A city's school department, which buys by open tender, needs an upright floor scrubber-dryer for classrooms, corridors and canteens. Caretakers mop these floors today, and they stay wet and slippery. One person should scrub and dry in a single pass, steer between table legs, reach under tables, and lift the machine into a van. It works daily on tiles and vinyl, with detergent, at 5 to 40 °C, from a battery that is taken out by hand for charging. The brushes must stop when the operator lets go. Caretakers change brushes and turn drying blades themselves, without tools. The machine parks unaided in existing cleaners' cupboards and rolls from building to building.

Price and upkeep weigh equally in the tender, so this is a middle-priced machine. The maker builds small cleaning appliances and assembles them by hand; its deburring drum takes nothing longer than half a metre.

| Target or limit | Value |
|---|---|
| Yearly volume | 3,000 |
| Parked, width × depth × height | at most 500 × 450 × 1,300 mm |
| Scrubbed path | at least 400 mm, dried over its full width |
| Clear height under tables | 550 mm |
| Mass without water | at most 20 kg |
| Clean / recovered water | 5 l / 8 l |
| Run time per charge | 1.5 h |
| Peak torque at each brush | 5 N m |
| Suction | 12 kPa |
| Grip height in use | 900 to 1,050 mm |
| Noise | at most 70 dB(A) |
| Safety | IEC 60335-2-72, splash-proof to IPX4 |

---

**What the cupboard and the tables decide**

The parked depth of 450 mm settles the brushes first. One disc wide enough for the path would leave 50 mm of that depth, too little for a squeegee 24 mm thick with a 38 mm roller behind it. Two discs of about 220 mm side by side leave that room, and turning opposite ways they cancel each other's pull on the handle. I set the axes 224 mm apart. The bristles then cover 442 mm at the floor.

The tables decide where the water goes. Tanks on the deck would be easy on the arms, but 13 l spread over 420 × 370 mm adds about 84 mm under the joint. The folded machine would then stand about 587 mm high, over the limit. So both tanks ride on the steering column, back to back round a central tube, and the deck keeps the brush motors, main board and battery.

The worst mass is 18 kg dry plus both tanks full, 31 kg or 304 N. A sideways push at the grips tips the parked machine at 304 × 0.22 / 1.15 = 58 N. That caps the side load on joint and column.

**Brushes and deck**

In work the machine weighs 23 kg, or 226 N. The squeegee, with its own weight and its springs, takes about 30 N, which leaves at most 100 N on each brush. With friction near 0.27 at a mean radius of 90 mm, that needs 2.4 N m. A 110 W brushless motor at 3,040 rpm gives 0.35 N m. An 8:1 planetary gearbox turns this into 2.4 N m at 380 rpm after losses, with 5 N m at peak. At that peak the 4 mm key presses on the hub with 5,000 / 6.75 = 741 N over 20.6 mm², or 36 MPa. Moist glass-filled nylon breaks at about 100 MPa, so the hub needs no metal core.

Each motor draws 5.2 A × 25.6 V = 133 W and delivers 96 W, so some 37 W become heat. That, and the column's moment, rule out a plastic deck. The chassis is an A380 die casting with a 3.5 mm plate and two wells that hold the motors. How hot they and the battery on the deck get at 40 °C has to be worked out. Hood, nose cover and bottom pan are mouldings screwed to it from below.

The brush drives on a 44 mm hexagon and clicks over three spring arms of an acetal cap, at an estimated 12 N on and 20 N off. Water drops 60 mm from the brush axis, inside a trough of 63.5 mm radius. Twelve drains cut into the trough's wall, so spinning water goes down inside the ring of bristles and not over the rim.

**Battery**

Lead-acid at about 35 Wh/kg would weigh 11 kg for this pack's energy. Eight iron-phosphate cells in series give 25.6 V × 15.5 Ah = 397 Wh, and weigh 2.1 kg. The pack lies low at the rear of the deck, where its mass presses on the floor and not on the operator's hands. It slides out once two knobs are undone, and its plug finds a funnelled, floating socket.

**A column that folds, sways and locks**

A single hinge would fold but not steer. A ball joint would steer badly, because a twist of the grips would spin the column and not the deck. I use a universal joint: 80° of pitch, 45° of sway each way, and twist carried through. Forks and link are die-cast and machined. The 10 mm pins of 420 stainless run in flanged PTFE-lined bushes. The 58 N push puts 54 N m on the pitch pin. Over bushes 25 mm apart that is 2.2 kN each, or 24 MPa against their 250 MPa static rating.

Two bought indexing plungers hold the column upright for parking. The sway plunger sits 17.5 mm from its pin and sees 51 N m / 17.5 mm = 2.9 kN, which is 58 MPa in shear on its 8 mm pin. The pitch plunger has a second hole at full fold. Locked there, the deck is tipped onto its nose, and the machine rolls on two 74 mm wheels with the column nearly upright, like a hand trolley. The front roller sits 112 mm ahead of the brush axes. Set 9 mm further back, it would leave the pan's lip 5 mm proud of a line from roller to wheels, to rub the floor while the deck is tipped; here the lip clears that line by 1.5 mm.

The spine is a 40 × 2 mm aluminium tube. At its upper socket bolt hole the side load gives 45 N m / 1,455 mm³ = 31 MPa. Three times that at the hole's edge, 93 MPa, is below the alloy's 170 at yield. A folded head yoke joins it to the handlebar, whose two glass-filled halves form the closed grips.

**Drying and vacuum**

The squeegee is an arc behind the brushes, so water runs to the suction pipe in its middle. The rear blade spans 448 mm, wider than the bristles. Ten slots in the front blade let water and air in. Two springs press it down, and it swings 2° down and 5° up, which is 6 and 15 mm at the middle of the blade. The hose crosses the joint behind the pins. Its span changes from 52 to 169 mm, so it is a 1:4 stretch hose.

A 120 W wet-duty fan draws 12 kPa, and the dirty tank's flat back of 200 × 490 mm then carries 1.2 kN. I brace it with nine sloping bulkheads at 43 mm pitch. Each carries 0.52 N/mm over 190 mm, or 2.3 N m. Behind the groove for the tube, where it is shallowest, that is about 16 MPa, against some 40 at the yield of ABS. Detergent, heat and hours of load crack ABS well below that, so its lasting strength has to be found, and the bulkheads deepened if need be. Blow-moulded tanks would need no weld, but they couldn't have these ribs inside. So each tank is a moulded tub with a back welded on, and one back serves both. A float shuts the air pipe before water reaches the fan, and the fall in fan current tells the controller that the tank is full.

The diaphragm pump gives 50 to 300 ml/min. Five litres last 17 minutes at the top setting, and the whole charge at 56 ml/min.

**Making and wiring it**

At 3,000 a year moulds pay for the shells. Walls are mostly 2.5 mm, drafted, and window edges lean 3° where mould halves shut on each other; where they can't, a slide forms the window. The sheet parts of wheels, squeegee and head are laser-cut, bent or rolled, and tumbled. The rear blade strip is about 540 mm long and won't go in the drum, so its edges are brushed. Nor will the 795 mm spine, which is deburred by hand.

The head cable runs down inside the spine. Fan and pump cables and the water tube join it in slack bows across the joint. A pulled trigger holds a relay through its own core, without either controller. Letting go of both triggers cuts brushes and pump, while the fan can go on drying.

The deck is built first: fork, motors, boards, hood, pan, hubs, squeegee, brushes and wheels. The column is built on its own, with spine, cup, tray, tanks and head, then pinned on. For service the nose cover slides forward off the main board. Loosening one knob frees the tank lock, which slides up the spine to release the tanks.

**Against the brief**

- Parked size: met, about 450 × 400 × 1,180 mm over rollers, wheels and head.
- Parking unaided: missed. With both plungers in it stands on a level floor, but forward it is less steady than sideways: with the clean tank full I estimate that 20 N at the grips tips it, so it should stand facing a wall. A foot that folds out ahead of the nose must steady it, and fold away clear of the floor when the deck is tipped; its reach has to be worked out, within the 50 mm of cupboard depth still free.
- Path: met at 442 mm overall, with a 448 mm blade behind it. The two bristle rings leave 6 mm between them at the floor when unloaded; whether they splay enough to close it is to be tested.
- Under tables: met, about 503 mm at 80°, over the tips of the grips.
- Mass: met as drawn, 18 kg. Whether the bigger pack, foot, damper, handhold and taller tanks stay within the other 2 kg is to be checked: the pack needs larger cells, since doubling the present ones would add 2.1 kg.
- Lifting and rolling: not shown. The deck needs a handhold for the lift into a van, and with 1.5 mm under the pan's lip, rolling over paving and sills has to be tried, tilted onto the wheels.
- Clean water: met. The tank would hold about 8 l to the brim, so a tongue on its front wall, in sight below the filler, marks 5 l: 174 cm² × 288 mm. The tank is filled upright, until the water covers the tongue.
- Recovered water: missed. The shell holds about 8 l, but I estimate that the float shuts at 7.4 l upright and 5.1 l fully folded. Whether one 5 l filling still fits, with 0.1 l to spare, has to be worked out from the float's level. Both tanks must grow taller, since they share one back and one lock: the dirty one by at least 0.6 l, and by more to take 8 l with the column leaning.
- Run time: missed at full load, otherwise to be tested. 397 Wh / 265 W is 1.5 h with nothing in reserve; at full load, 15.5 A, it is one hour. The pack must hold at least 15.5 A × 1.5 h = 23.3 Ah, which takes more room on the deck and about 1.1 of the 2 kg still free. Age and work at 5 °C call for more.
- Brush torque: met at 5 N m, with no margin and only for short peaks: with both brushes there, the machine draws 24 A through a 20 A fuse.
- Suction: the fan is rated at 12 kPa; at the squeegee, to be tested.
- Grip height: met at the triggers, with the column leaning 27° to 42°.
- Noise, IPX4 and the safety standard: to be tested.
- Stop on release: the power is cut, but the brushes coast; for how long is to be measured, and the motors need a brake if the standard allows less. Whether it asks for a separate emergency button, which is missing, is to be checked.
- Tool-free care: met for brushes, battery and blades. The squeegee drops off with two knobs, and a blade is turned by undoing six bolts. Lock nuts would need a spanner and a key, so these have knurled nuts, 14 mm across, and square necks that sit in square holes in the front strips and can't spin. Whether the nuts stay tight is to be tested.
- Price and upkeep: not costed. Both must be before the tender, with moulds, wearing parts and battery life.

Two more weak spots remain. The hand carries the leaning column, an estimated 35 to 55 N with water, because the balance spring only eases it. Let go, the column falls, so the pitch joint needs a damper that lets it sink slowly; its place in the joint and its force have to be worked out with both tanks full, and the force kept below what would tip the deck back over its rear roller. And the sway lock's 0.2 mm clearance shows as about 5 mm each way at the grips; a tapered pin and hole must take it up.

The foot, damper, handhold, tapered sway lock, taller tanks and bigger pack are still missing from the model that follows. I won't release it without the first two, nor enter it in the tender without the rest.

design.py (build123d, millimetres) builds the pieces and their assembly, and ends with product, the parts list, where each made piece names the folder of its shop programs. Its other words: bodies: what moves as one, the first standing still; joins: how the copies of a body hold; joints: a tree, each at 0 in the pose drawn; stops: copies that meet at the end of a range; couples: gears, screws, belts and cables; rolls: how it runs on the floor; springs: their two ends; cables: drawn only; order: each copy with the way it comes from, and how far; show: about six seconds of the product at work; along: threaded on before the wire is fixed; yearly: how many are made in a year; spec: the ratings, loads, sizes and flows of such a product; drives: what moves each axis; tools: tool points with their payload; unit: two parts of one bought reducer or screw. Part 1 of 4:

FILE: design.py
"""Upright twin-disc scrubber-dryer: brush deck, sprung squeegee, universal joint, tank column and control head."""

import functools
import math

from build123d import *


# ---- Mouldings and screws
WALL = 2.5
DRAFT, PIN_DRAFT = 0.75, 0.6
SHUT_OFF = 3  # lean of a window's edge where the halves of its mould shut on each other
CORNER_R, ROOT_R = WALL / 2, 0.8  # inside corners between walls, and at the roots of ribs and bosses
GATE_ROOM = (10, 0.6)  # width and depth that a piece leaves free for the vestige of its neighbour's gate
BOSS, PILOT, CLEAR = 7.5, 3.1, 4.3  # for 3.9 thread-forming screws
SMALL_BOSS, SMALL_PILOT, SMALL_CLEAR = 6, 2.3, 3.2  # for 2.9 thread-forming screws
CAST_PILOT, SMALL_CAST_PILOT = 3.5, 2.6  # the same screws in aluminium
CAST_DRAFT, CORE_DRAFT, CAST_RIB = 1, 1.5, 3  # die castings
WELL_BORE, WELL_WALL, SEAT = 8.6, 2.2, 2.5  # hollow screw towers and their floor
BOARD = 1.6

# ---- Brushes and their drives
BRUSH_X = 112
TUFTS, TUFT_H, TUFT_ROOT_R, TUFT_TIP_R, TUFT_FLOOR_R = 60, 47, 84, 111.5, 109
TUFT_MOUTH, TUFT_W, TUFT_SET, TUFT_FLARE = (67, 83), 5.2, 9, 33  # each socket's radii, width and depth, and the lean of its outer wall
DISC_R, DISC_TOP, DISC_FLOOR = 85, 62, 3
TROUGH_R, DRAIN_R, DRAIN_D, DRAIN_ANGLE, DRAIN_TOP = 63.5, 61.5, 7, 5.5, 55
CATCH_ARM, CATCH_SLOT, CATCH_ROOT, CATCH_AT, CATCH_W, BARB, BARB_LEAD = 2, 1.4, 6, -8, 4, 0.7, 30
HEX_AF, HUB_R, HUB_SCREW_R, HUB_FOOT, HUB_TOP, CAP_T = 44, 32, 18, 50, 71, 3
SHAFT_D, KEY_W, KEY_L, KEY_Z, KEY_SUNK, HUB_BORE = 12, 4, 18, 51.5, 2.5, 12.05  # key to DIN 6885 A
MOTOR_Z, MOTOR_D, GEARBOX_H, MOTOR_H, MOTOR_PCD, MOTOR_PILOT = 75, 90, 30, 36, 70, 32
GEAR_RATIO, BRUSH_RPM = 8, 380
WELL_R, WELL_DRAIN_R, WELL_DRAIN_D = 49, 45, 4.5

# ---- Deck
PAN_Z, SPLIT_Z, DECK_Z, DECK_T, PLATE = 65, 78, 94, 3.5, 3
NOSE_Y, HOOD_X, TAIL_Y, TAIL_Z = -131, 167, 241, 85
RIM_FRONT = [(85, NOSE_Y, 60), (209, -107, 100), (208, 42, 24)]
RIM_DRAFT = 4
SHOULDER_Z, HOOD_TOP, NOSE_TOP, STEP_Z, STEP_Y = 146, 182, 186, 141, 184
NOSE_SEAM, NOSE_GAP, NOSE_SCREW = -18, 0.25, (68, -108)
LAP, LAP_IN, LAP_T = 6, 4.3, 2  # the hood's upstand under the nose cover: height, set-back and thickness
FLASHING = (33, -16, 46, 1)  # half width, front, rear and thickness of the rubber that closes the hood round the tower
VALLEY_X, VALLEY_Y = 48, 47.5  # the hose and the folded column lie in it
KEEL = (62, 112, 69)  # half length, y and lower edge of the rib through which the chassis is cast
CHIMNEY = (28, 47, 96.5)  # half width, front, rear
HOOD_SCREWS = [(100, -66, 132), (110, 68, 162)]  # x, y, top of the tower
PAN_SCREWS, DRIVER_WAY = [(40, -108), (160, -78), (194, 22), (62, 62)], 9
LIGHT_W, LIGHT_H, LIGHT_BOARD, LIGHT_SCREW_X, LIGHT_Y, LENS_FACE = 164, 11, (150, 11), 70, -119, 5.2
MAIN_BOARD, MAIN_Y, MAIN_Z, MAIN_HOLES = (104, 92), -64, 102, (47, 41)
FUSE_AT, FUSE_PEG = (-23, -10.6), 2.4  # on the main board
NOZZLE, TEE_LUG, TUBE_Z, TUBE_D = (64, -36), (10, 2), 79, 6  # 6 x 4 water tube
DOCK_X, DOCK_Y, DOCK_Z = -146, 72, 114
SWITCH_X, SWITCH_Z, SWITCH_HALF = -100, 159, (15, 11)
DECK_GROMMET, GROMMET_D, LIGHT_LEAD, LIGHT_LEAD_D = (39, 72), 13, (58, -96), 8
DECK_WAYS = {"fan": (0, 0, 5), "pump": (0, 3, 3), "head": (0, -2, 5)}
PLUGS_AT = {"battery": (-40, -6), "left brush": (-32, 36), "fan": (-8, 36), "right brush": (32, 36), "pump": (12, 36), "head": (42, -8), "light": (32, -32)}  # on the main board

# ---- Battery: eight 33140 cells
PACK_X, PACK_FRONT, PACK_REAR, PACK_TOP, PACK_WALL = 156, 99.5, 250, 137.5, 2
CELL_D, CELL_L, CELL_PITCH, CELLS, STRIP = 33.4, 141, 34, 8, (50, 12, 0.5, 4)
CELL_Y, CELL_Z = (PACK_FRONT + PACK_REAR) / 2, DECK_Z + PACK_WALL + CELL_D / 2
PACK_SCREWS, PACK_SEAT, GUARD = [(148, 172), (148, 238)], 123.5, (60, 30, 5, 4.2)  # the guard's half sizes, margin and height
BUTTON, BUTTON_D, BUTTON_H = (146, 128), 16, 8
PULL, FUNNEL = (42, 14), 2  # half width and height of the rib that draws the pack out; lead-in of its socket

# ---- Wheels and rollers
BAR_HOLES = (5.5, 8.4)
WHEEL_D, WHEEL_W, WHEEL_HUB_D, WHEEL_Y, WHEEL_Z = 74, 24, 46, -107, 201
BAR_X, BAR_Y, BAR_T, BAR_H, BAR_BEND, BAR_SCREW = 85, -6.8, 5, 24, 10, (19.5, 199.5)
BEARING = (8, 22, 7)  # 608
STAND_OFF, SPACER = 3, (12, 1.5)
ROLLER_D, ROLLER_W, AXLE_D = 38, 15, 6
FRONT_ROLLER, END_ROLLER, REAR_ROLLER = (-112, 41), (210, 127, 27), (236, ROLLER_D / 2 + 2)  # the blades bend over by 2 before the rear roller bears
LUG_T = 3.5

# ---- Squeegee
ARC_Y, ARC_HALF = -42, 62  # centre of the arc, and half its angle
SQ_IN, SQ_OUT, SQ_FOOT, SQ_WEB, SQ_TOP = 235, 251.5, 18, 30, 56
TIP_GAP, TIP_START, TIP_KNEE, CHANNEL_HALF, CORED_HALF = 3, 35, 20, 51, 53  # from TIP_START the front blade runs straight, and closes in on the rear one
FRONT_BLADE_T, REAR_BLADE_T, STRIP_T, STRIP_H = 2, 2.5, 1.5, 24
BLADE_BOLTS, BLADE_BOLT_Z, BLADE_HOLE, STRIP_END, KNOB_ANGLE = (10, 34, 58), 44, 4.5, 3, 17
BLADE_HEAD, BLADE_NECK, NECK_HOLE, HAND_NUT = (10, 2.2), (4.4, 3), 6.4, (14, 5)  # head and nut: diameter and height; square neck: width and length, and its hole in the rubber
BLADE_SLOTS, BLADE_SLOT, BLADE_NOTCH = range(24, 217, 48), (4, 7), 32  # slots by their run from the middle
DUCT_D, DUCT_WALL, DUCT_Y, DUCT_Z, DUCT_BEND, DUCT_TOP = 25, 1.5, 75, 38, 50, 126  # takes a 25 mm hose
SQ_GATE = (6, 3)  # width and height of the body's gate, in the middle of its rear face
CUFF_STRETCH = 1.3  # what a rubber cuff or socket is smaller than its pipe
SHEET, SHEET_BEND = 3, 3
LIFT_AT, LIFT_RANGE, LEVER_EAR_X, LEVER_NOSE = (38, 46), (-2, 5), 21, 14
LIFT_SPRING, LIFT_COIL, LIFT_STOP = (25, 150), (13, 1), (6, 234)
BRACKET_X, BRACKET_W, BRACKET_PITCH, BRACKET_R, TAB_W = 162, 28, 7, 246, 18
TAB_EYE, KNOB_HOLE = (5.3, 8, 6), 6.6  # a tab's hole, its length beyond that, and its corners

# ---- Universal joint
LEAN, MAX_LEAN, MAX_ROLL = 22, 80, 45
PIVOT_Y, PIVOT_Z, OFFSET, ROLL_W = 18, 221, 48, 51  # the spine stands OFFSET ahead of the pitch pin
PIN_D, PIN_PLAY, BUSH_D, BUSH_L, BUSH_FLANGE = 10, 0.04, 12, 9, (18, 1)
LINK_X, LINK_SEAT_X, HEEL, TONGUE, TONGUE_FACE, ROOF = 16.5, 16, 19, (-39, -17), 0.6, 15
TOWER_X, TOWER_Y, EAR_SEAT_X = 26.5, (-9, 43), 23.5
TOWER_BOLTS, TOWER_FOOT = [(38, 0), (38, 32)], 5
LOCK_R, LOCK_ANGLE, ROLL_LOCK_W = 18.5, 43, 33.5
LOCK_PIN, LOCK_STROKE, LOCK_THREAD, LOCK_PITCH, LOCK_BOSS = 8, 8, 12, 1.5, 18.5  # the thread is as long as it is wide
WIRE, COIL_R, COILS, COIL_PITCH, COIL_X, WIRE_BEND = 3, 11.5, 5, 3.4, -27, 6
FIXED_TANG_W, TANG, TANG_ENDS = -28, (-25, 19), (-20, 20)  # the moving tang passes right through the link
ARBOR_D, ARBOR_L, ARBOR_HEAD, PIN_HEAD, PIN_SOCKET, THREAD_L, RELIEF_R = 17, 23, (24, 4), (14, 5), (5, 3), 12, 3.1
PIN_WASHER = (8.4, 16, 1.6)
FLANGE_W, CUP_W, FLANGE = 101, 106, (38, -31, 80, 34)  # half width, front, rear, corner
ROLL_SEATS, FORK_CABLE_W, FORK_CABLE_D = (1, 39), 86, 14
SLEEVE_V = (11, 49)
FLANGE_SCREWS = [(29, 36), (20, 66)]

# ---- Column: x across, v toward the rear, w up the spine from the pitch pin
SPINE_D, SPINE_WALL, SPINE_TOP, SPINE_BOLTS, SOCKET_PAD, SPINE_HOLE = 40, 2, 901, (125, 160), 26, 6.2
SOCKET_D, FOOT_PLAY, FOOT_LEAD, SPINE_WAY = 39.5, 0.06, 0.8, 40.8  # the tube's foot is turned to fit; the mouldings clear it as extruded
YOKE_SLEEVE = (10, 1.8)
BODY_X, CUP_FLOOR, CUP_R, SEAM_W, SHOULDER_W, BODY_TOP = 100, 109.5, 62, 202, 668, 695
FACE_HALF = [(0, -113, 300), (61, -107.5, 24), (120, -59), (120, 170)]
FACE_RAKE, CUP_DRAFT, CUP_DIP = 0.9, 2, 3.5
REAR_BAND, REAR_V, REAR_X, CUP_REAR_W = 8, 140, 52, 163
TANK_WALL, TANK_GAP, BACK_LIP = 3, 0.3, (4.5, 2)  # the lip's depth and thickness
PANEL_X, PANEL_W, PANEL_R, PANEL_T, GRIP_TOP = 58, (170, 602), 16, 2, 644
RIB_PITCH, RIB_ANGLE = 14, 52
DENT, DENT_D, DENT_DEPTH = (-10, 300), 11, 1.3  # in the clean tank's left side, by the seam
PLUG_D, FILL_V, VENT_HOLE, VENT_D, VALVE_D = 56, -62, (36, -40), 4, 16
FILL_MARK = (493, 12, -76)  # height, half width and end of the tongue that 5 l just cover
ROOF_W, ROOF_V, HATCH_HALF = 686, 27, [(64, 33, 22), (64, 83, 40), (47, 129, 22)]  # the dirty tank's top and its hatch
SEAL_T, SEAL_RIM, LID_SKIRT, LID_CROWN = 1.8, 4, 8, 12
HOOD_GRIP, SKID_X, SKID_V = (40, 610, 650, 24), 65.5, 80  # half width, foot, top and reach of the dirty tank's grip; its skids
PIPE_D, PIPE_WALL, PIPE_FOOT, PIPE_TOP, SADDLE_W = 28, 1.5, 193, 664, 590
RISER, AIR_PIPE, FAN, VALVE, PUMP = (0, 108), (0, 55), (-41, -56), (52, -17), (38, -42)
TRAY_W, LID_W, PORT_W, PORT_D, NIPPLE_W, SPOUT_W = 180, 195.5, 198, 34, 98, 130
TRAY_SCREWS = [(s * x, v, top) for x, v, top in ((68, -16, 136), (65, 44, 156)) for s in (-1, 1)]  # x, v, top of the boss
FAN_EAR_R, FAN_GASKET, GASKET, PUMP_FEET, PUMP_AXIS, PUMP_INLET = 35, 1.7, (52, 28, 2), 20, 17, -14
CUP_WAY, EXHAUST = (-12.5, 12.5, 61, 76, 5), [(u, v) for u in (-48, 48) for v in (66, 76, 86)]
CUP_WAYS = {"fan": (-7, 68.5, 5), "pump": (7, 72.2, 3), "water": (7, 66, TUBE_D)}
ELBOW_STOP, ELBOW_END, ELBOW_REACH, ELBOW_SPOUT = -13, -27, 17.5, 25  # from where the air elbow's axes cross
CAGE_TILT, CAGE_R, BALL_D, BALL_SEAT, FLOAT_RISE = 30, 18, 30, (20, -30), 20  # the cage hangs plumb in the leaning column; bore and height of its seat
BACK_RIBS, BACK_RIB_V, BACK_RIB_FALL, O_RING_Z = range(245, 591, 43), 38, 26, -10
SIDE_RIBS, SIDE_RIB_H = range(245, 590, 86), 14
TAB_X, TAB_H, LOCK_H, LOCK_SCREW, LOCK_SCREW_L = (30, 42), 9, 21, (30, 15), 12

# ---- Head: tipped forward on the spine; x across, p toward the rear, q up from its floor
HEAD_W, HEAD_TIP, HEAD_X, HEAD_H, HEAD_REAR, HEAD_TAPER = 795, 8, 65, 155, 118, 4
COLLAR_D, COLLAR_H = 56, 4
BROW, CHIN = -27, -64  # the front face at the top and at the floor
VENT = (36, 28, 126)  # half width, bottom, top of the field of grooves
HEAD_SCREWS = [(40, 30, -30), (40, 98, -14)]  # x, q, end of the boss
HANDLE_Q, GRIP_D, HANDLE_X, HORN_P, GRIP_P, GRIP_SWEEP, GRIP_WALL = 129, 28, 139, -70, 107, 20, 2.8
HORN_AT, HORN_R, HORN_EDGE = (167, -18), 45, 4.5  # each horn is cut off aslant by a ball about this point
CROSS_BAR = [(58, 15.5, 14.5), (76, 13.2, 13.1), (98, 13, 13), (118, 14.5, 13), (137, 25, 13)]  # x and half axes; it flares into head and grip
HUB_BOX, CONSOLE = (-16, 100, 15), (35, 0.5, 80, 26)
HANDLE_BOLTS, GRIP_SCREWS = [(9, -8.5), (9, 88)], [(HANDLE_X, -22), (HANDLE_X, 50)]
YOKE_T, YOKE_BOLTS, HEAD_WAY, HEAD_WAY_D, YOKE_BORES = 3, (73, 95), (0, 26), 16, (6.4, 5.5)
KEY_BOARD, KEY_P, KEY_Z0, KEY_HOLES = (62, 68), 40, 16, (26, 29)
KEY_PLUGS = {"head": (0, -18), "left trigger": (-15, 28), "right trigger": (15, 28)}  # under the key board
KEYS, LAMPS = [(-17, 10), (0, 10), (17, 10)], [(-12, -11), (-4, -11), (4, -11), (12, -11)]
TRIGGER_X, TRIGGER, TRIGGER_TRAVEL, TRIGGER_SEAT, TRIGGER_BACK = 91, (17, 5.5), 3, 8, -8
TRIGGER_FLOOR, TRIGGER_COIL = -17, (6, 0.5)

CUT, KEEP = Mode.SUBTRACT, Mode.INTERSECT
SIDES = (-1, 1)


def sin(a):
    return math.sin(math.radians(a))


def cos(a):
    return math.cos(math.radians(a))


def tan(a):
    return math.tan(math.radians(a))


def both(half):
    """The whole outline from its right half."""
    return [*half, *[(-p[0], *p[1:]) for p in reversed(half) if p[0]]]


def pairs(points):
    """Each point on the left and on the right."""
    return [(s * p[0], *p[1:]) for p in points for s in SIDES]


def ring(radius, count, start=0):
    return [(radius * cos(start + 360 * k / count), radius * sin(start + 360 * k / count)) for k in range(count)]


def rect(u0, u1, v0, v1, r=0):
    return [(u0, v0, r), (u1, v0, r), (u1, v1, r), (u0, v1, r)]


def spot(axis, u, v, h):
    """A point at h along the axis; (u, v) are (y, z), (x, z) or (x, y)."""
    return Vector({"x": (h, u, v), "y": (u, h, v), "z": (u, v, h)}[axis])


def outline(corners, axis="z", h=0, inset=0):
    """A sketch across the axis from corners (u, v) or (u, v, radius), moved inward by inset."""
    pts = [Vector(c[0], c[1]) for c in corners]
    hand = math.copysign(1, sum(a.cross(b).Z for a, b in zip(pts, pts[1:] + pts[:1])))
    turns = []
    for k, c in enumerate(corners):
        a, b = (pts[k] - pts[k - 1]).normalized(), (pts[(k + 1) % len(pts)] - pts[k]).normalized()
        p = pts[k] + Vector(-a.Y - b.Y, a.X + b.X) * (hand * inset / (1 + a.dot(b)))
        bend = math.atan2(a.cross(b).Z * hand, a.dot(b))
        r = max(c[2] - math.copysign(1, bend) * inset, 0.4) if len(c) > 2 and c[2] else 0
        run = r * math.tan(abs(bend) / 2)
        arc = [p - a * run, p + (b - a).normalized() * (r / math.cos(bend / 2) - r), p + b * run] if r else [p]
        turns.append([spot(axis, q.X, q.Y, h) for q in arc])
    edges = []
    for here, there in zip(turns, turns[1:] + turns[:1]):
        if len(here) == 3:
            edges.append(Edge.make_three_point_arc(*here))
        if (there[0] - here[-1]).length > 1e-6:
            edges.append(Edge.make_line(here[-1], there[0]))
    return Face(Wire(edges))


def drafted(corners, a, b, draft, axis, inset):
    """An outline extruded from a to b, narrowing toward b by the draft."""
    if draft < 0:
        a, b, inset = b, a, inset + abs(b - a) * tan(draft)
    plane = Plane(spot(axis, 0, 0, a), x_dir=spot(axis, 1, 0, 0), z_dir=spot(axis, 0, 0, b - a))
    flip = plane.y_dir.dot(spot(axis, 0, 1, 0))
    corners = [(u, flip * v, *r) for u, v, *r in corners]
    sketch = outline(corners, inset=inset)
    if sketch.normal_at().Z < 0:
        sketch = outline(corners[::-1], inset=inset)
    way = Vector(0, 0, abs(b - a))
    return plane * (Solid.extrude_taper(sketch, way, abs(draft)) if draft else Solid.extrude(sketch, way))


def pads(outlines, a, b, draft=0, axis="z", inset=0, mode=Mode.ADD):
    add([drafted(corners, a, b, draft, axis, inset) for corners in outlines], mode=mode)


def pad(corners, *sizes, **named):
    pads([corners], *sizes, **named)


def bosses(points, d, a, b, draft=0, axis="z", mode=Mode.ADD):
    """Round bosses from a to b, d across at a; they narrow toward b by the draft."""
    planes = [Plane(spot(axis, p[0], p[1], a), z_dir=spot(axis, 0, 0, b - a)) for p in points]
    tip = d / 2 - abs(b - a) * tan(draft)
    add([Solid.make_cone(d / 2, tip, abs(b - a), p) if draft else Solid.make_cylinder(d / 2, abs(b - a), p) for p in planes], mode=mode)


def holes(points, d, a, b, draft=0, axis="z"):
    bosses(points, d, a, b, draft, axis, CUT)


def cored(points, d, mouth, floor, axis="z", mode=CUT):
    """Holes formed by core pins, d across where a screw's grip is half done."""
    bosses(points, d + 2 * min(abs(floor - mouth) / 2, 5) * tan(PIN_DRAFT), mouth, floor, PIN_DRAFT, axis, mode)


def strip(a, b, width):
    """The outline of a straight band from a to b."""
    side = (Vector(*b) - Vector(*a)).normalized().rotate(Axis.Z, 90) * width / 2
    return [(p[0] + s * side.X, p[1] + s * side.Y) for p, s in ((a, -1), (b, -1), (b, 1), (a, 1))]


def ribs(lines, t, a, b, draft=DRAFT, axis="z", mode=Mode.ADD):
    """Straight ribs, t thick at their root a."""
    pads([strip(*line, t) for line in lines], a, b, draft, axis, mode=mode)


def turned(profile, mode=Mode.ADD):
    """Revolves a profile of (radius, z) about z."""
    revolve(outline(profile, "y"), Axis.Z, mode=mode)


def hexagon(across_flats, r=0):
    return [(*p, r) for p in ring(across_flats / 2 / cos(30), 6)]


def tower_bores(points, seat, mouth, axis="z", bore=WELL_BORE, clear=CLEAR, mode=CUT):
    """Cores screw towers out from their mouth; the screw leaves at the seat."""
    way = math.copysign(1, mouth - seat)
    bosses(points, bore, seat + way * SEAT, mouth, -DRAFT, axis, mode)
    bosses(points, clear, seat, seat + way * SEAT, 0, axis, mode)


def towers(points, seat, root, axis="z"):
    bosses(points, WELL_BORE + 2 * WELL_WALL, seat, root, -DRAFT, axis)


def inside_corners(builder):
    """The edges at which two faces meet in a sharp inside corner."""
    normals = {}
    for face in builder.faces():
        for edge in face.edges():
            if edge.length > 0.01:
                normals.setdefault(edge, []).append(face.normal_at(edge @ 0.5))
    return ShapeList(e for e, n in normals.items() if len(n) == 2 and n[0].cross(n[1]).dot(e % 0.5) < -0.5)


def hidden_corners(builder, form):
    """The inside corners of a shell that don't lie on its outer form."""
    return inside_corners(builder).filter_by(lambda e: form.shell().distance_to(e @ 0.5) > 1)


def on_arc(radius, angle):
    """A point of the squeegee, by its angle from the middle."""
    return radius * sin(angle), ARC_Y + radius * cos(angle)


def on_tangent(radius, angle, run):
    """From that point straight on, toward the squeegee's right end."""
    x, y = on_arc(radius, angle)
    return x + run * cos(angle), y - run * sin(angle)


def leaned(v, w, angle=LEAN):
    """A point of the link as (y, z), with the column leaning back."""
    return PIVOT_Y + v * cos(angle) + w * sin(angle), PIVOT_Z - v * sin(angle) + w * cos(angle)


# ---- Sizes that follow
RIM = both([*RIM_FRONT, (HOOD_X + 2, 76, 14), (HOOD_X + 2, TAIL_Y + 3, 8)])
PAN = both([*RIM_FRONT, (160, 82, 14), (46, 82, 8), (30, 55, 8)])
FACE = both(FACE_HALF)
UNDER_DECK = DECK_Z - DECK_T
BRUSHES = pairs([(BRUSH_X, 0)])
MOTOR_SCREWS = ring(MOTOR_PCD / 2, 4, 45)
HUB_SCREWS = ring(HUB_SCREW_R, 3, 60)
DRAINS = [p for s in SIDES for p in ring(DRAIN_R, 6, s * DRAIN_ANGLE)]
MAIN_SCREWS = [(x, MAIN_Y + y) for x, y in pairs([MAIN_HOLES, (MAIN_HOLES[0], -MAIN_HOLES[1])])]
DOCK_SCREWS = [(DOCK_X + 9 * s, DOCK_Y - 6) for s in SIDES]
TEE_SCREW, TEE_SEAT = (0, NOZZLE[1] - TEE_LUG[0]), TUBE_Z - TEE_LUG[1]
LIGHT_Z = SPLIT_Z + LIGHT_H / 2
CELL_XS = [(k - (CELLS - 1) / 2) * CELL_PITCH for k in range(CELLS)]
STRIP_PLACES = [(x + CELL_PITCH / 2, (-1) ** k) for k, x in enumerate(CELL_XS[:-1])]  # x, and the end of the cells
SQ_MID = (SQ_IN + SQ_OUT) / 2
KNOBS = [on_arc(SQ_MID, s * KNOB_ANGLE) for s in SIDES]
BRACKET_SCREWS = [(round(math.sqrt(BRACKET_R**2 - (y - ARC_Y) ** 2), 1), y) for y in (END_ROLLER[1] - BRACKET_PITCH, END_ROLLER[1] + BRACKET_PITCH)]
BOLT_ANGLES = [s * a for a in BLADE_BOLTS for s in SIDES]
TIP_ANGLE, TIP_R = BLADE_BOLTS[-1], SQ_OUT - TIP_GAP  # the front face is square to the last bolt
TIP_TURN = TIP_ANGLE - TIP_START
TIP_RUN = (TIP_R - SQ_IN * cos(TIP_TURN)) / sin(TIP_TURN)  # from the arc to the knee
BLADE_PAST, STRIP_PAST = (round(TIP_R * tan(a)) for a in (ARC_HALF - TIP_ANGLE, STRIP_END))  # from the last bolt to the end
SQ_FRONT = both([(0, ARC_Y + SQ_IN / cos(TIP_START), SQ_IN), (*on_tangent(SQ_IN, TIP_START, TIP_RUN), TIP_KNEE), on_tangent(TIP_R, TIP_ANGLE, 60), (0, -150)])
DUCT_END = ARC_Y + SQ_IN + 1
SQ_GATE_Z = DUCT_Z + SQ_GATE[1] / 2
LEVER_TOP = SQ_TOP + SHEET
REAR_TAB_X = -(ROLLER_W + 1) / 2
FLOOR_Z = PIVOT_Z - HEEL
SLOT_X = LINK_SEAT_X + BUSH_FLANGE[1] + 0.1
FORK_SLOT = (OFFSET + TONGUE[0] - 0.5, OFFSET + TONGUE[1] + 0.5)
WHEEL_AT = (WHEEL_Y - BAR_Y, WHEEL_Z - BAR_SCREW[1])
FIXED_TANG = (PIVOT_Y - COIL_R, PIVOT_Z + FIXED_TANG_W)
PITCH_LOCK, FOLD_LOCK = [(LOCK_R * sin(a), LOCK_R * cos(a)) for a in (LOCK_ANGLE, LOCK_ANGLE - MAX_LEAN)]
LOCK_SEAT_X, ROLL_LOCK_SEAT = SLOT_X + LOCK_THREAD + 0.6, FORK_SLOT[1] + LOCK_THREAD + 0.1
WELD_V = TANK_GAP + WALL
BALL_SHUT = BALL_SEAT[1] - math.sqrt(BALL_D**2 - BALL_SEAT[0] ** 2) / 2
CAGE_FLOOR = BALL_SHUT - FLOAT_RISE - BALL_D / 2
LOCK_AT = leaned(*PITCH_LOCK, 0)
TANG_R = math.hypot(*TANG)
COIL_WRAP = 360 * COILS + 90 + LEAN + math.degrees(math.atan2(*TANG) - math.acos(COIL_R / TANG_R))
FLANGE_PLAN = rect(-FLANGE[0], *FLANGE)
TRAY_TOP = TRAY_W + PLATE
FAN_SCREWS = [(FAN[0] + x, FAN[1] + y) for x, y in ring(FAN_EAR_R, 4)[::2]] + [(FAN[0], FAN[1] - FAN_EAR_R)]
PUMP_SCREWS = [(PUMP[0] + s * PUMP_FEET, PUMP[1]) for s in SIDES]
DUCT_LEG = rect(FAN[0] - 20, FAN[0] + 20, FAN[1] - 21, 22, 19)
AIR_DUCT = [*DUCT_LEG[:2], (FAN[0] + 20, AIR_PIPE[1] - 22, 8), (22, AIR_PIPE[1] - 22, 20), (22, AIR_PIPE[1] + 22, 20), (-24, AIR_PIPE[1] + 22, 20), (FAN[0] - 20, 36, 20)]
YOKE_Q = HANDLE_Q - HUB_BOX[2]
YOKE_HOLES = [(s * sin(HEAD_TIP), s * cos(HEAD_TIP)) for s in YOKE_BOLTS]
KEY_SCREWS = [(x, KEY_P + y) for x, y in pairs([KEY_HOLES, (KEY_HOLES[0], -KEY_HOLES[1])])]

LINK = Pos(0, PIVOT_Y, PIVOT_Z) * Rot(-LEAN, 0, 0)
COLUMN = LINK * Pos(0, -OFFSET, 0)
HEAD = COLUMN * Pos(0, 0, HEAD_W) * Rot(HEAD_TIP, 0, 0)
HANDLE = HEAD * Pos(0, 0, HANDLE_Q)
BAR = Pos(0, BAR_Y, BAR_SCREW[1])
GRIPS = [Pos(s * TRIGGER_X, GRIP_P - (HANDLE_X - TRIGGER_X) * tan(GRIP_SWEEP)) * Rot(0, 0, s * GRIP_SWEEP) for s in SIDES]


# ---------------------------------------------------------------- Deck
@functools.cache
def chassis_form(inset=0):
    with BuildPart() as form:
        pad(RIM, SPLIT_Z, DECK_Z - inset, RIM_DRAFT, inset=inset)
        fillet(form.edges().group_by(Axis.Z)[-1], 5 - inset)
    return form.part


def chassis_notches():
    """The skirt is open for the light, and raised over the squeegee."""
    pad(rect(-200, 200, 100, 300), SPLIT_Z, TAIL_Z, 3)
    pad(rect(-LIGHT_W / 2 - 0.15, LIGHT_W / 2 + 0.15, NOSE_Y - 6, NOSE_Y + 6), SPLIT_Z + LIGHT_H + 0.1, SPLIT_Z, -SHUT_OFF)


def chassis_holes(mode):
    """The holes through the plate and the wells' floors widen upward."""
    in_wells = {
        MOTOR_PILOT + 0.2: BRUSHES,
        5.5: [(c + u, v) for c, _ in BRUSHES for u, v in MOTOR_SCREWS],
        WELL_DRAIN_D: [(c, s * WELL_DRAIN_R) for c, _ in BRUSHES for s in SIDES],
    }
    for d, points in in_wells.items():
        bosses(points, d, MOTOR_Z - PLATE, MOTOR_Z, -CORE_DRAFT, mode=mode)
    for d, points in ((6.6, pairs(TOWER_BOLTS)), (LIGHT_LEAD_D, [LIGHT_LEAD]), (CLEAR, pairs([NOSE_SCREW]))):
        bosses(points, d, UNDER_DECK, DECK_Z, -CORE_DRAFT, mode=mode)


def make_chassis():
    """It carries the column's moment to both brushes, and leads the motors' heat away."""
    x, front, rear = CHIMNEY
    guide, stop = [LEVER_TOP + (y + 4 - LIFT_AT[0]) * tan(LIFT_RANGE[1]) for y in (LIFT_SPRING[1] + 12, LIFT_STOP[1])]
    lines = {  # by the height of the ribs' edge
        83.5: [((-64, v), (64, v)) for v in (-14, 16)],
        83: [((s * 27, -60), (s * 27, front + 2)) for s in SIDES],
        80: [((s * BRUSH_X, -48), (s * BRUSH_X, -123)) for s in SIDES] + [((s * 160, -12), (s * 206, -12)) for s in SIDES],
        SPLIT_Z + 1: [((u, NOSE_Y + LENS_FACE + 2.2), (u, NOSE_Y + 20)) for u in (-85, 85)],
        KEEL[2]: [((-KEEL[0], KEEL[1]), (KEEL[0], KEEL[1]))],
        TAIL_Z + 0.2: [((-167, v), (167, v)) for v in (KEEL[1], 170, 215)],
        TAIL_Z + 0.5: [((s * u, v), (s * u, TAIL_Y + 1)) for u, v in ((52, -20), (92, 45), (128, 46.5)) for s in SIDES],
    }
    with BuildPart() as chassis:
        add(chassis_form())
        add(chassis_form(DECK_T), mode=CUT)
        with BuildPart(mode=CUT):
            chassis_notches()
        with BuildPart():  # motor wells, ribs and bosses under the plate
            bosses(BRUSHES, 2 * (WELL_R + PLATE), UNDER_DECK, MOTOR_Z - PLATE, 2)
            for edge, runs in lines.items():
                ribs(runs, CAST_RIB + 0.4, UNDER_DECK, edge, CORE_DRAFT)
            bosses(pairs(PAN_SCREWS), BOSS + 1, SPLIT_Z, UNDER_DECK, -CORE_DRAFT)
            bosses(pairs([LIFT_SPRING]), 9, guide, UNDER_DECK, -CORE_DRAFT)
            bosses([LIFT_STOP], 9, stop, UNDER_DECK, -CORE_DRAFT)
        with BuildPart():  # posts, battery rails and the hose's chimney above it
            bosses(MAIN_SCREWS + DOCK_SCREWS, SMALL_BOSS, MAIN_Z, DECK_Z, -CORE_DRAFT)
            for u, v, top in HOOD_SCREWS:
                bosses(pairs([(u, v)]), WELL_BORE + 2 * CAST_RIB, top, DECK_Z, -CORE_DRAFT)
            ribs([((s * (PACK_X + 1.4), 104), (s * (PACK_X + 1.4), 220)) for s in SIDES], CAST_RIB, DECK_Z, DECK_Z + 7, CORE_DRAFT)
            pad(rect(-x, x, front, rear, 12), DECK_Z, STEP_Z - WALL - 0.3, CAST_DRAFT, inset=-CAST_RIB)
        with BuildPart(mode=CUT):
            pad(rect(-x, x, front, rear, 12), UNDER_DECK, STEP_Z, CAST_DRAFT)
            bosses(BRUSHES, 2 * WELL_R, DECK_Z, MOTOR_Z, 2)
            chassis_holes(Mode.ADD)
            bosses(pairs([LIFT_SPRING]), 4.6, guide, UNDER_DECK - 4, CORE_DRAFT)
            bosses([LIFT_STOP], 4.6, stop, UNDER_DECK, CORE_DRAFT)
            bosses(pairs(PAN_SCREWS), CAST_PILOT + 0.25, SPLIT_Z, UNDER_DECK - 1, CORE_DRAFT)
            bosses(MAIN_SCREWS + DOCK_SCREWS, SMALL_CAST_PILOT + 0.2, MAIN_Z, DECK_Z - 0.8, CORE_DRAFT)
            for u, v, top in HOOD_SCREWS:
                bosses(pairs([(u, v)]), WELL_BORE, top - SEAT, UNDER_DECK - 1, -CORE_DRAFT)
                bosses(pairs([(u, v)]), CLEAR, top, top - SEAT, -2 * CORE_DRAFT)
    return chassis.part


def make_bottom_pan(drilled=True):
    lift_lug, roller_lug = LEVER_EAR_X + 0.4, ROLLER_W / 2 + 0.8
    drop_stop = LEVER_TOP + (LIFT_AT[0] - LEVER_NOSE) * sin(-LIFT_RANGE[0])
    with BuildPart() as pan:
        pad(PAN, SPLIT_Z, PAN_Z, RIM_DRAFT, inset=-1.5)
        fillet(pan.edges().group_by(Axis.Z)[0], 5)
        with BuildPart(mode=CUT) as room:
            pad(PAN, SPLIT_Z, PAN_Z + WALL, RIM_DRAFT, inset=1.5)
            fillet(room.edges().group_by(Axis.Z)[0], 2.5)
        # Lugs for the front roller; the squeegee's lugs and stop
        for (y, z), x in ((FRONT_ROLLER, roller_lug), (LIFT_AT, lift_lug)):
            for s in SIDES:
                with BuildPart():
                    pad(rect(*sorted((s * x, s * (x + LUG_T))), y - 14, y + 14), PAN_Z, z - 8, 0.5)
                    pad([(y - 12, PAN_Z), (y - 6, z - 7, 6), (y + 6, z - 7, 6), (y + 12, PAN_Z)], -40, 40, axis="x", mode=KEEP)
        ribs([((-10, LEVER_NOSE), (10, LEVER_NOSE))], 2.4, PAN_Z, drop_stop)
        towers(pairs(PAN_SCREWS), SPLIT_Z, PAN_Z + 1)
        bosses(pairs([NOZZLE]), 12.4, PAN_Z + 1, TUBE_Z - 6, DRAFT)
        bosses([TEE_SCREW], SMALL_BOSS, TEE_SEAT, PAN_Z + 1, -DRAFT)
        fillet(inside_corners(pan), ROOT_R)
        ribs([((s * 24, -8), (s * 24, 54.5)) for s in SIDES], 2, PAN_Z + 1, SPLIT_Z - 3)
        tower_bores(pairs(PAN_SCREWS), SPLIT_Z, PAN_Z - 1)
        cored([TEE_SCREW], SMALL_PILOT, TEE_SEAT, PAN_Z + WALL)
        holes(pairs([NOSE_SCREW, *HOOD_SCREWS]), DRIVER_WAY, PAN_Z, PAN_Z + WALL)  # ways for the driver
        holes(BRUSHES, 2 * HUB_R + 8, PAN_Z, PAN_Z + WALL)
        holes(pairs([NOZZLE]), 6 if drilled else 4.6, TUBE_Z, PAN_Z, 0 if drilled else PIN_DRAFT)
        if drilled:
            holes([FRONT_ROLLER, LIFT_AT], 5.1, -30, 30, axis="x")
    return pan.part


NOSE = both([(88, 76), (38, NOSE_TOP, 16)])


@functools.cache
def shoulder_form(inset=0):
    """The hood without its nose, or with an inset the room in it."""
    plan = both([(60, -88, 100), (HOOD_X, -78, 60), (HOOD_X, 270)])
    side = [(-100, 76), (TAIL_Y + 3, 76), (TAIL_Y - 9, STEP_Z, 7), (STEP_Y + 2, STEP_Z, 3), (STEP_Y - 2, HOOD_TOP, 9), (72, HOOD_TOP, 130), (-32, SHOULDER_Z + 7, 160), (-100, SHOULDER_Z)]
    with BuildPart() as form:
        loft([outline(plan, "z", z, inset + (z - DECK_Z + 8) * tan(1.5)) for z in (DECK_Z - 8, 200)], ruled=True)
        pad(side, -200, 200, axis="x", inset=inset, mode=KEEP)
        roof = [f for f in form.faces() if f.normal_at().Z > 0.04 and abs(f.normal_at().X) < 1e-3]
        rim = [e for f in roof for e in f.edges() if sum(e in g.edges() for g in roof) == 1 and e.center().Z > DECK_Z]
        fillet(rim, 5 - inset)
    return form.part


@functools.cache
def nose_form(inset=0):
    with BuildPart() as nose:
        pad(NOSE, -140, 80, axis="y", inset=inset)
        pad([(NOSE_Y + 2, 76), (70, 76), (70, 170), (30, 200), (-103, 200)], -200, 200, axis="x", inset=inset, mode=KEEP)
        fillet([e for e in nose.faces().sort_by(Axis.Y)[0].edges() if e.center().Z > 82], 6 - inset)
    return nose.part


@functools.cache
def hood_form(inset=0):
    with BuildPart() as form:
        add([shoulder_form(inset), nose_form(inset)])
        with BuildPart(mode=CUT) as valley:
            pad(rect(-VALLEY_X, VALLEY_X, VALLEY_Y, 300, 8), STEP_Z - inset, 200, -1.5, inset=-inset)
            fillet(valley.edges().group_by(Axis.Z)[0], CORNER_R + inset)
        split(bisect_by=Plane.XY.offset(DECK_Z - inset))
    return form.part


def nose_way(inset, rear, mode=Mode.ADD):
    pad(NOSE, -140, rear, axis="y", inset=inset, mode=mode)


def tower_way(mode):
    pad(rect(-TOWER_X + 0.5, TOWER_X - 0.5, TOWER_Y[0] + 0.5, TOWER_Y[1] - 1.2, 3), NOSE_TOP + 1, NOSE_TOP - 8, SHUT_OFF, inset=-1, mode=mode)
    pad(rect(0, LOCK_SEAT_X, LOCK_AT[0] - LOCK_BOSS / 2, LOCK_AT[0] + LOCK_BOSS / 2, 1), NOSE_TOP + 1, NOSE_TOP - 8, SHUT_OFF, inset=-1, mode=mode)


def battery_way(mode):
    pad(rect(-PACK_X - 1.4, PACK_X + 1.4, 222, 270), PACK_TOP + 0.5, DECK_Z, -SHUT_OFF, mode=mode)


SWITCH_WINDOW = [(SWITCH_X + x, SWITCH_Z + z) for x, z in both([(SWITCH_HALF[0], -SWITCH_HALF[1] - 0.1), (SWITCH_HALF[0], SWITCH_HALF[1] + 0.1)])]


def make_hood():
    x, front, rear = CHIMNEY
    with BuildPart() as hood:
        add(hood_form())
        with BuildPart(mode=CUT):
            add(hood_form(WALL))
            for u, v, foot in HOOD_SCREWS:
                bosses(pairs([(u, v)]), BOSS, foot, 200, -DRAFT, mode=CUT)
            bosses(pairs([BUTTON]), 10.5, PACK_TOP + 0.1, 200, -DRAFT, mode=CUT)
        fillet(inside_corners(hood).filter_by(lambda e: e.is_closed), CORNER_R)
        for u, v, foot in HOOD_SCREWS:
            cored(pairs([(u, v)]), PILOT, foot, foot + 14)
        holes(pairs([BUTTON]), 5.5, HOOD_TOP, PACK_TOP, -PIN_DRAFT)
        # Under the nose cover the shoulders turn up, and a gutter runs behind its seam: both shed water outward
        nose_way(-NOSE_GAP, NOSE_SEAM, CUT)
        with BuildPart():
            with BuildPart():
                nose_way(-2 * NOSE_GAP, NOSE_SEAM + LAP_T)
                add(shoulder_form(), mode=KEEP)
            with BuildPart():
                nose_way(LAP_IN, NOSE_SEAM)
                add(Pos(0, -LAP, LAP) * shoulder_form(), mode=KEEP)
            for inset, a, b in ((WALL + 0.3, -LAP, LAP_T - LAP), (LAP_IN, -LAP, 0), (WALL / 2, 0, LAP_T)):
                pad(NOSE, NOSE_SEAM + a, NOSE_SEAM + b, axis="y", inset=inset)
            nose_way(LAP_IN + LAP_T, NOSE_SEAM + LAP_T, CUT)
            add(shoulder_form(WALL), mode=CUT)
            split(bisect_by=Plane.XY.offset(DECK_Z))
        fillet(inside_corners(hood).filter_by(lambda e: e.length > 5 and e.center().Y < 0 and abs(e.center().X) < NOSE[0][0]), ROOT_R)
        pad(rect(-GATE_ROOM[0] / 2, GATE_ROOM[0] / 2, NOSE_SEAM - 2, NOSE_SEAM + GATE_ROOM[1], 0.4), NOSE_TOP - LAP_IN, NOSE_TOP + 1, -DRAFT, mode=CUT)
        # Ways for the joint's tower, the hose, the harness, the battery and the main switch
        tower_way(CUT)
        pad(rect(-x + 4, x - 4, front + 1, rear, 12), STEP_Z - 3, STEP_Z + 1, mode=CUT)
        holes(pairs([DECK_GROMMET]), GROMMET_D, STEP_Z - 3, STEP_Z + 1)
        battery_way(CUT)
        pad(SWITCH_WINDOW, STEP_Y - 8, STEP_Y + 4, axis="y", mode=CUT)
        round_valley = hidden_corners(hood, hood_form()).filter_by(lambda e: e.center().Y > VALLEY_Y - 2 * WALL and abs(e.center().X) < VALLEY_X + 2 * WALL)
        fillet(round_valley.sort_by(Axis.Z), CORNER_R)
    return hood.part


def make_nose_cover():
    """It slides forward out of the hood, and bares the main board, its fuse and its plugs."""
    with BuildPart() as cover:
        add(nose_form())
        with BuildPart(mode=CUT):
            add([nose_form(WALL), shoulder_form(-NOSE_GAP)])
            bosses(pairs([NOSE_SCREW]), BOSS, DECK_Z, 140, -DRAFT, mode=CUT)
        pad(rect(-100, 100, -140, NOSE_SEAM - NOSE_GAP), DECK_Z, 200, mode=KEEP)
        cored(pairs([NOSE_SCREW]), PILOT, DECK_Z, DECK_Z + 18.5)
    return cover.part


FLASHING_PLAN = rect(-FLASHING[0], *FLASHING[:3], 5)
FLASHING_GRIP = (NOSE_TOP - DECK_Z) * tan(CAST_DRAFT) + 0.3
FLASHING_HOLE = rect(FLASHING_GRIP - TOWER_X, TOWER_X - FLASHING_GRIP, TOWER_Y[0] + FLASHING_GRIP, TOWER_Y[1] - FLASHING_GRIP, 2.1)


def make_flashing():
    with BuildPart() as flashing:
        pad(FLASHING_PLAN, 0, FLASHING[3])
        pad(FLASHING_HOLE, 0, FLASHING[3], mode=CUT)
    return flashing.part


def make_light_lens():
    """Built with its face on z = 0, looking down."""
    depth, back = LIGHT_Y - NOSE_Y, LENS_FACE + 2
    with BuildPart() as lens:
        pad(rect(-LIGHT_W / 2, LIGHT_W / 2, -LIGHT_H / 2, LIGHT_H / 2, 1), LENS_FACE, 0, 1)
        pad(rect(-LIGHT_W / 2 - 6, LIGHT_W / 2 + 6, -LIGHT_H / 2, LIGHT_H / 2, 1), LENS_FACE, back)
        with BuildPart(mode=CUT) as room:
            pad(rect(-LIGHT_W / 2 + 2, LIGHT_W / 2 - 2, -LIGHT_H / 2 + 1.8, LIGHT_H / 2 - 1.8, 1.5), back, 2.2, 1)
            fillet(room.edges().group_by(Axis.Z)[0], 1)
        bosses(pairs([(LIGHT_SCREW_X, 0)]), 5, depth, 2, -DRAFT)
        ribs([((s * LIGHT_SCREW_X, -4.5), (s * LIGHT_SCREW_X, 4.5)) for s in SIDES], 2, 2, back)
        cored(pairs([(LIGHT_SCREW_X, 0)]), 1.8, depth, 2.2)
    return lens.part


def bare_board(size, mounts, d):
    with BuildPart() as board:
        pad(rect(-size[0] / 2, size[0] / 2, -size[1] / 2, size[1] / 2), 0, BOARD)
        holes(mounts, d, 0, BOARD)
    return board.part


def make_light_board():
    return bare_board(LIGHT_BOARD, pairs([(LIGHT_SCREW_X, 0)]), 2.7)


def make_main_board():
    with BuildPart() as board:
        add(bare_board(MAIN_BOARD, [(x, y - MAIN_Y) for x, y in MAIN_SCREWS], SMALL_CLEAR))
        holes([FUSE_AT], FUSE_PEG, 0, BOARD)
    return board.part


# ---------------------------------------------------------------- Brush drive, each piece about the brush's axis
def make_gearbox():
    top = MOTOR_Z + GEARBOX_H
    with BuildPart() as case:
        turned([(8, MOTOR_Z - 3), (MOTOR_PILOT / 2 - 0.5, MOTOR_Z - 3), (MOTOR_PILOT / 2, MOTOR_Z - 2.5), (MOTOR_PILOT / 2, MOTOR_Z), (42, MOTOR_Z, 1), (42, top), (27, top), (27, top - 12), (8, top - 12)])
        turned([(0, MOTOR_Z + 0.5), (14, MOTOR_Z + 0.5), (14, MOTOR_Z + 17), (0, MOTOR_Z + 17)], CUT)
        holes(MOTOR_SCREWS, 5, MOTOR_Z, MOTOR_Z + 12)
    return case.part


def make_output_bearing():  # 6001
    with BuildPart() as bearing:
        turned([(6.05, 0), (14, 0, 0.4), (14, 8, 0.4), (6.05, 8)])
    return bearing.part


def make_gearbox_shaft():
    r, foot, top = SHAFT_D / 2 - 0.02, HUB_FOOT + 0.3, MOTOR_Z + GEARBOX_H
    with BuildPart() as shaft:
        turned([(0, foot), (r - 0.5, foot), (r, foot + 0.5), (r, HUB_TOP), (7.5, HUB_TOP), (7.5, MOTOR_Z + 0.4), (r, MOTOR_Z + 0.4), (r, top - 11), (25, top - 11), (25, top - 8), (0, top - 8)])
        bosses(ring(15.5, 3), 21, top - 8, top - 1)
        holes([(0, 0)], 5, foot, foot + 14)
        pad(rect(-KEY_W / 2, KEY_W / 2, KEY_Z, KEY_Z + KEY_L, KEY_W / 2), SHAFT_D / 2 - KEY_SUNK, 7, axis="x", inset=0.015, mode=CUT)
    return shaft.part


def make_key():
    with BuildPart() as key:
        pad(rect(-KEY_W / 2, KEY_W / 2, KEY_Z, KEY_Z + KEY_L, KEY_W / 2), SHAFT_D / 2 - KEY_SUNK, SHAFT_D / 2 - KEY_SUNK + KEY_W, axis="x")
    return key.part


def make_brush_motor():
    foot, r = MOTOR_Z + GEARBOX_H, MOTOR_D / 2
    top = foot + MOTOR_H
    with BuildPart() as motor:
        turned([(4.1, foot), (r, foot, 1), (r, top - 8, 2), (r - 10, top - 8), (r - 10, top, 2), (0, top), (0, top - 4), (4.1, top - 4), (4.1, top - 10), (25, top - 10), (25, foot + 5), (4.1, foot + 5)])
        holes(ring(r + 0.5, 24, 7.5), 6, foot + 4, top)
        pad(rect(-r + 4, -r + 16, -8, 8, 2), top - 10, top)
    return motor.part


def make_motor_rotor():
    foot = MOTOR_Z + GEARBOX_H
    top = foot + MOTOR_H
    with BuildPart() as rotor:
        turned([(0, foot - 7.5), (4, foot - 7.5), (4, foot + 5.2), (24.4, foot + 5.2), (24.4, top - 10.2), (4, top - 10.2), (4, top - 4.2), (0, top - 4.2)])
    return rotor.part


def make_splash_cover():
    foot, well = PAN_Z + WALL - 0.2, WELL_R + PLATE - 0.8
    with BuildPart() as cover:
        turned([(12, foot - 1.5), (14, foot - 1.5), (14.5, foot), (well + 2, foot, 1), (well + 2, MOTOR_Z + 1), (well, MOTOR_Z + 1), (well, MOTOR_Z - PLATE), (well - 3, MOTOR_Z - PLATE), (well - 3, foot + 1.6), (12, foot + 1.6)])
    return cover.part


def make_drive_hub(reamed=True):
    with BuildPart() as hub:
        bosses([(0, 0)], 2 * HUB_R, DISC_TOP, DISC_TOP + 2.6)
        pad(hexagon(HEX_AF, 3), DISC_TOP, TUFT_H, DRAFT)
        pad(hexagon(HEX_AF, 4.5), TUFT_H, DISC_TOP, DRAFT, inset=WALL, mode=CUT)
        bosses([(0, 0)], 19.6, DISC_TOP, HUB_FOOT, DRAFT)
        bosses([(0, 0)], 19.6, DISC_TOP, HUB_TOP, DRAFT)
        fillet(inside_corners(hub), CORNER_R)
        ribs(list(zip(ring(8, 3, 60), ring(23, 3, 60))), 2, DISC_TOP, HUB_FOOT + 1)
        bosses(HUB_SCREWS, 10.5, TUFT_H, DISC_TOP, -DRAFT)
        holes(HUB_SCREWS, 5, TUFT_H, DISC_TOP - 1, PIN_DRAFT)
        holes([(0, 0)], SHAFT_D - 0.2, HUB_TOP, HUB_FOOT, PIN_DRAFT)
        if reamed:
            holes([(0, 0)], HUB_BORE, HUB_FOOT, HUB_TOP)
        pad(rect(0, 7.8, -KEY_W / 2 - 0.05, KEY_W / 2 + 0.05), HUB_FOOT, HUB_TOP, -PIN_DRAFT, mode=CUT)
    return hub.part


def tuft_sockets(inset, mode):
    """A tuft is folded round a staple that lies along the ring. Its legs spring against the socket's end walls, and the outer wall sets the flare."""
    inner, outer = TUFT_MOUTH
    mouth = outline(rect(inner, outer, -TUFT_W / 2, TUFT_W / 2, 2), "z", TUFT_H, inset)
    floor = outline(rect(inner, outer - TUFT_SET * tan(TUFT_FLARE), -TUFT_W / 2, TUFT_W / 2, 2), "z", TUFT_H + TUFT_SET, inset + TUFT_SET * tan(DRAFT))
    with PolarLocations(0, TUFTS):
        add(Solid.make_loft([mouth.outer_wire(), floor.outer_wire()], ruled=True), mode=mode)

def make_brush_disc():
    floor, roof = TUFT_H + DISC_FLOOR, TUFT_H + TUFT_SET + WALL
    with BuildPart() as disc:
        turned([(0, TUFT_H), (DISC_R, TUFT_H), (DISC_R - 0.3, DISC_TOP, 1), (TROUGH_R + 0.3, DISC_TOP), (TROUGH_R, floor, 1), (0, floor)])
        # Coring over the tufts, hexagon socket with its lead-in, and ribs
        turned([(TROUGH_R + 3, DISC_TOP), (TROUGH_R + 3.2, roof, 1), (DISC_R - 6.5, roof), (DISC_R - 2.8, roof - 6, 0.8), (DISC_R - 2.5, DISC_TOP)], CUT)
        pad(hexagon(HEX_AF, 3), floor, DISC_TOP, DRAFT, inset=-3.4)
        ribs(list(zip(ring(26, 6), ring(TROUGH_R + 1, 6))), 2.2, floor, DISC_TOP - 5)
        pad(hexagon(HEX_AF, 3), DISC_TOP, TUFT_H, DRAFT, inset=-0.2, mode=CUT)
        pad(hexagon(HEX_AF, 3), DISC_TOP, DISC_TOP - 2, 35, inset=-1.2, mode=CUT)
        # The water is flung to the trough's wall; the drains cut into it beside each rib, and widen toward the floor
        holes(DRAINS, DRAIN_D, DRAIN_TOP, TUFT_H, -SHUT_OFF)
        tuft_sockets(0, CUT)
    return disc.part


def make_tufts():
    """Some 4,500 drawn filaments, which bear 260 N before they buckle; the deck puts 100 N on them."""

    def crown(radius, groove):
        step = 360 / TUFTS
        return [((radius - sunk) * cos(step * (k + f)), (radius - sunk) * sin(step * (k + f))) for k in range(TUFTS) for f, sunk in ((-0.3, 0), (0.3, 0), (0.5, groove))]

    with BuildPart() as tufts:
        loft([outline(crown(r, groove), "z", z) for r, groove, z in ((TUFT_FLOOR_R, 3, 0), (TUFT_TIP_R, 4.5, 5), (TUFT_ROOT_R, 3, TUFT_H))], ruled=True)
        holes([(0, 0)], 2 * TUFT_MOUTH[0] - 1, TUFT_H, 0, -DRAFT)
        tuft_sockets(-0.03, Mode.ADD)
    return tufts.part


def make_hub_cap():
    """It stays on the hub. The brush clicks over its three spring arms with 12 N, and is pulled off with 20 N."""
    flat, foot, crest = HEX_AF / 2 - 0.5, TUFT_H - CAP_T, TUFT_H - BARB
    slot, reach = flat - CATCH_ARM, HEX_AF / 2 + BARB
    barb = [(slot + 0.5, TUFT_H), (HEX_AF / 2, TUFT_H), (reach, crest), (reach - (crest - foot) * tan(BARB_LEAD), foot), (slot + 0.5, foot)]
    with BuildPart() as cap:
        pad(hexagon(2 * flat, 3), foot, TUFT_H)
        with PolarLocations(0, 3):
            pad(rect(-HEX_AF / 2, CATCH_ROOT, slot - CATCH_SLOT, slot, 0.6), foot, TUFT_H, mode=CUT)
            pad(barb, CATCH_AT - CATCH_W / 2, CATCH_AT + CATCH_W / 2, axis="x")
        holes([(0, 0)], 18, foot, TUFT_H)
        holes(HUB_SCREWS, CLEAR, foot, TUFT_H)
    return cap.part


# ---------------------------------------------------------------- Battery
PACK = rect(-PACK_X, PACK_X, PACK_FRONT, PACK_REAR, 5)
PACK_RIM = PACK_TOP - PACK_WALL


def plug_notch(mode, inset=0):
    """The lid's tongue closes it over the plug."""
    pad(rect(DOCK_X - 4.3, DOCK_X + 4.3, PACK_FRONT - 2, PACK_FRONT + 3), DOCK_Z - 8, PACK_RIM, -SHUT_OFF, inset=inset, mode=mode)


def make_battery_case():
    floor, cradles = DECK_Z + PACK_WALL, (CELL_Y - 45, CELL_Y + 45)
    with BuildPart() as case:
        pad(PACK, PACK_RIM, DECK_Z, DRAFT)
        fillet(case.edges().group_by(Axis.Z)[0], 1.5 * PACK_WALL)
        pad(PACK, PACK_RIM, floor, DRAFT, inset=PACK_WALL, mode=CUT)
        fillet(inside_corners(case), PACK_WALL / 2)
        ribs([((-PACK_X + 1.5, y), (PACK_X - 1.5, y)) for y in cradles], 1.8, floor, CELL_Z - 4)
        fillet(inside_corners(case).filter_by(lambda e: e.length > 4), ROOT_R)
        for y in cradles:
            holes([(x, CELL_Z) for x in CELL_XS], CELL_D, y - 2, y + 2, axis="y")
        # End stops behind the strips
        reach = CELL_L / 2 + STRIP[2] + 0.05
        ribs([((x, CELL_Y + s * reach), (x, CELL_Y + s * (reach + 3))) for x, s in STRIP_PLACES], 1.6, floor, CELL_Z + STRIP[1] / 2)
        towers(pairs(PACK_SCREWS), PACK_SEAT, floor)
        tower_bores(pairs(PACK_SCREWS), PACK_SEAT, DECK_Z - 1)
        plug_notch(CUT)
    return case.part


def make_battery_lid():
    with BuildPart() as lid:
        pad(PACK, PACK_RIM, PACK_TOP, 2)
        pad(PACK, PACK_RIM, PACK_RIM - 3, 2, inset=PACK_WALL + 0.15)
        seat = inside_corners(lid)  # the case's rim lies in this corner
        pad(PACK, PACK_RIM - 3, PACK_RIM, 2, inset=PACK_WALL + 1.6, mode=CUT)
        ribs([((x - 14, y), (x + 14, y)) for x in CELL_XS for y in (CELL_Y - 45, CELL_Y + 45)], 1.6, PACK_RIM, CELL_Z + CELL_D / 2)
        fillet(inside_corners(lid).filter_by(lambda e: e not in seat), ROOT_R)
        with BuildPart():
            ribs([((DOCK_X - 8, PACK_FRONT + 1.2), (DOCK_X + 8, PACK_FRONT + 1.2))], 2, PACK_RIM, DOCK_Z + 8, 0.5)
            plug_notch(KEEP, 0.1)
        bosses(pairs([BUTTON]), 11, PACK_RIM, PACK_TOP - 12, DRAFT)
        holes(pairs([BUTTON]), 6, PACK_TOP, PACK_TOP - 10)
        bosses(pairs(PACK_SCREWS), BOSS, PACK_SEAT, PACK_RIM, -DRAFT)
        cored(pairs(PACK_SCREWS), PILOT, PACK_SEAT, PACK_RIM)
        # Finger pull
        pad(both([(PULL[0], PACK_REAR - 16), (PULL[0], PACK_REAR - 1, 5)]), PACK_TOP, PACK_TOP + PULL[1], 1)
        pad(both([(PULL[0] - 2.2, PACK_REAR - 20), (PULL[0] - 2.2, PACK_REAR - 3.2, 3)]), PACK_TOP, PACK_TOP + PULL[1], -1, mode=CUT)
        fillet(inside_corners(lid).group_by(Axis.Z)[-1], ROOT_R)
    return lid.part


def make_cell():
    with BuildPart() as cell:
        bosses([(0, 0)], CELL_D, -CELL_L / 2 + 0.5, CELL_L / 2 - 0.5)
        bosses([(0, 0)], 16, -CELL_L / 2, CELL_L / 2)
    return cell.part


def make_cell_strip():
    length, width, t, corner = STRIP
    with BuildPart() as link:
        pad(rect(-length / 2, length / 2, -width / 2, width / 2, corner), 0, t)
    return link.part


def make_battery_guard():
    x, y, margin, height = GUARD
    with BuildPart() as guard:
        pad(rect(-x, x, -y, y, 2), -BOARD, 0)
        pad(rect(-x, x, -y, y), -height, -BOARD, inset=margin)
    return guard.part


def make_battery_plug():
    with BuildPart() as plug:
        pad(rect(-4.2, 4.2, -8, 8), -12, 12, axis="y")
        chamfer(plug.edges().group_by(Axis.Y)[0], 1)
        pad(rect(-5.5, 5.5, -8, 8), -2, -0.05, axis="y")
        pad(rect(-5.5, 5.5, -8, 8), 2.5, 3.5, axis="y")
    return plug.part


def make_battery_dock():
    foot, mouth, pocket = MAIN_Z - DOCK_Z, PACK_FRONT - DOCK_Y - 2.5, rect(-4.3, 4.3, -8.1, 8.1)
    with BuildPart() as dock:
        pad(rect(-13, 13, -11, 0, 2), foot, foot + 2)
        pad(rect(-5.5, 5.5, foot + 1, 10), -1, mouth, axis="y")
        pad(pocket, mouth, mouth - 2 * FUNNEL, axis="y", inset=-FUNNEL - 0.8)
        pad(pocket, PACK_FRONT - DOCK_Y - 12.2, mouth, axis="y", mode=CUT)
        pad(pocket, mouth, mouth - 2 * FUNNEL, 30, "y", -FUNNEL, CUT)
        holes([(x - DOCK_X, y - DOCK_Y) for x, y in DOCK_SCREWS], SMALL_CLEAR, foot, foot + 2)
    return dock.part


# ---------------------------------------------------------------- Wheels and rollers
def make_wheel_bar():
    """Built about the middle between its screws, on its rear face."""
    y, z = WHEEL_AT
    with BuildPart() as bar:
        pad(both([(BAR_X, 0, BAR_BEND + BAR_T), (BAR_X, y - BAR_H), (BAR_X - BAR_T, y - BAR_H), (BAR_X - BAR_T, -BAR_T, BAR_BEND)]), z - BAR_H / 2, z + BAR_H / 2)
        pad([(5, z - BAR_H / 2), (5, z + BAR_H / 2), (y - BAR_H / 2, z + BAR_H / 2, BAR_H / 2), (y - BAR_H / 2, z - BAR_H / 2, BAR_H / 2)], -BAR_X, BAR_X, axis="x", mode=KEEP)
        holes([WHEEL_AT], BAR_HOLES[1], -BAR_X, BAR_X, axis="x")
        holes(pairs([(BAR_SCREW[0], 0)]), BAR_HOLES[0], 0, -BAR_T, axis="y")
    return bar.part
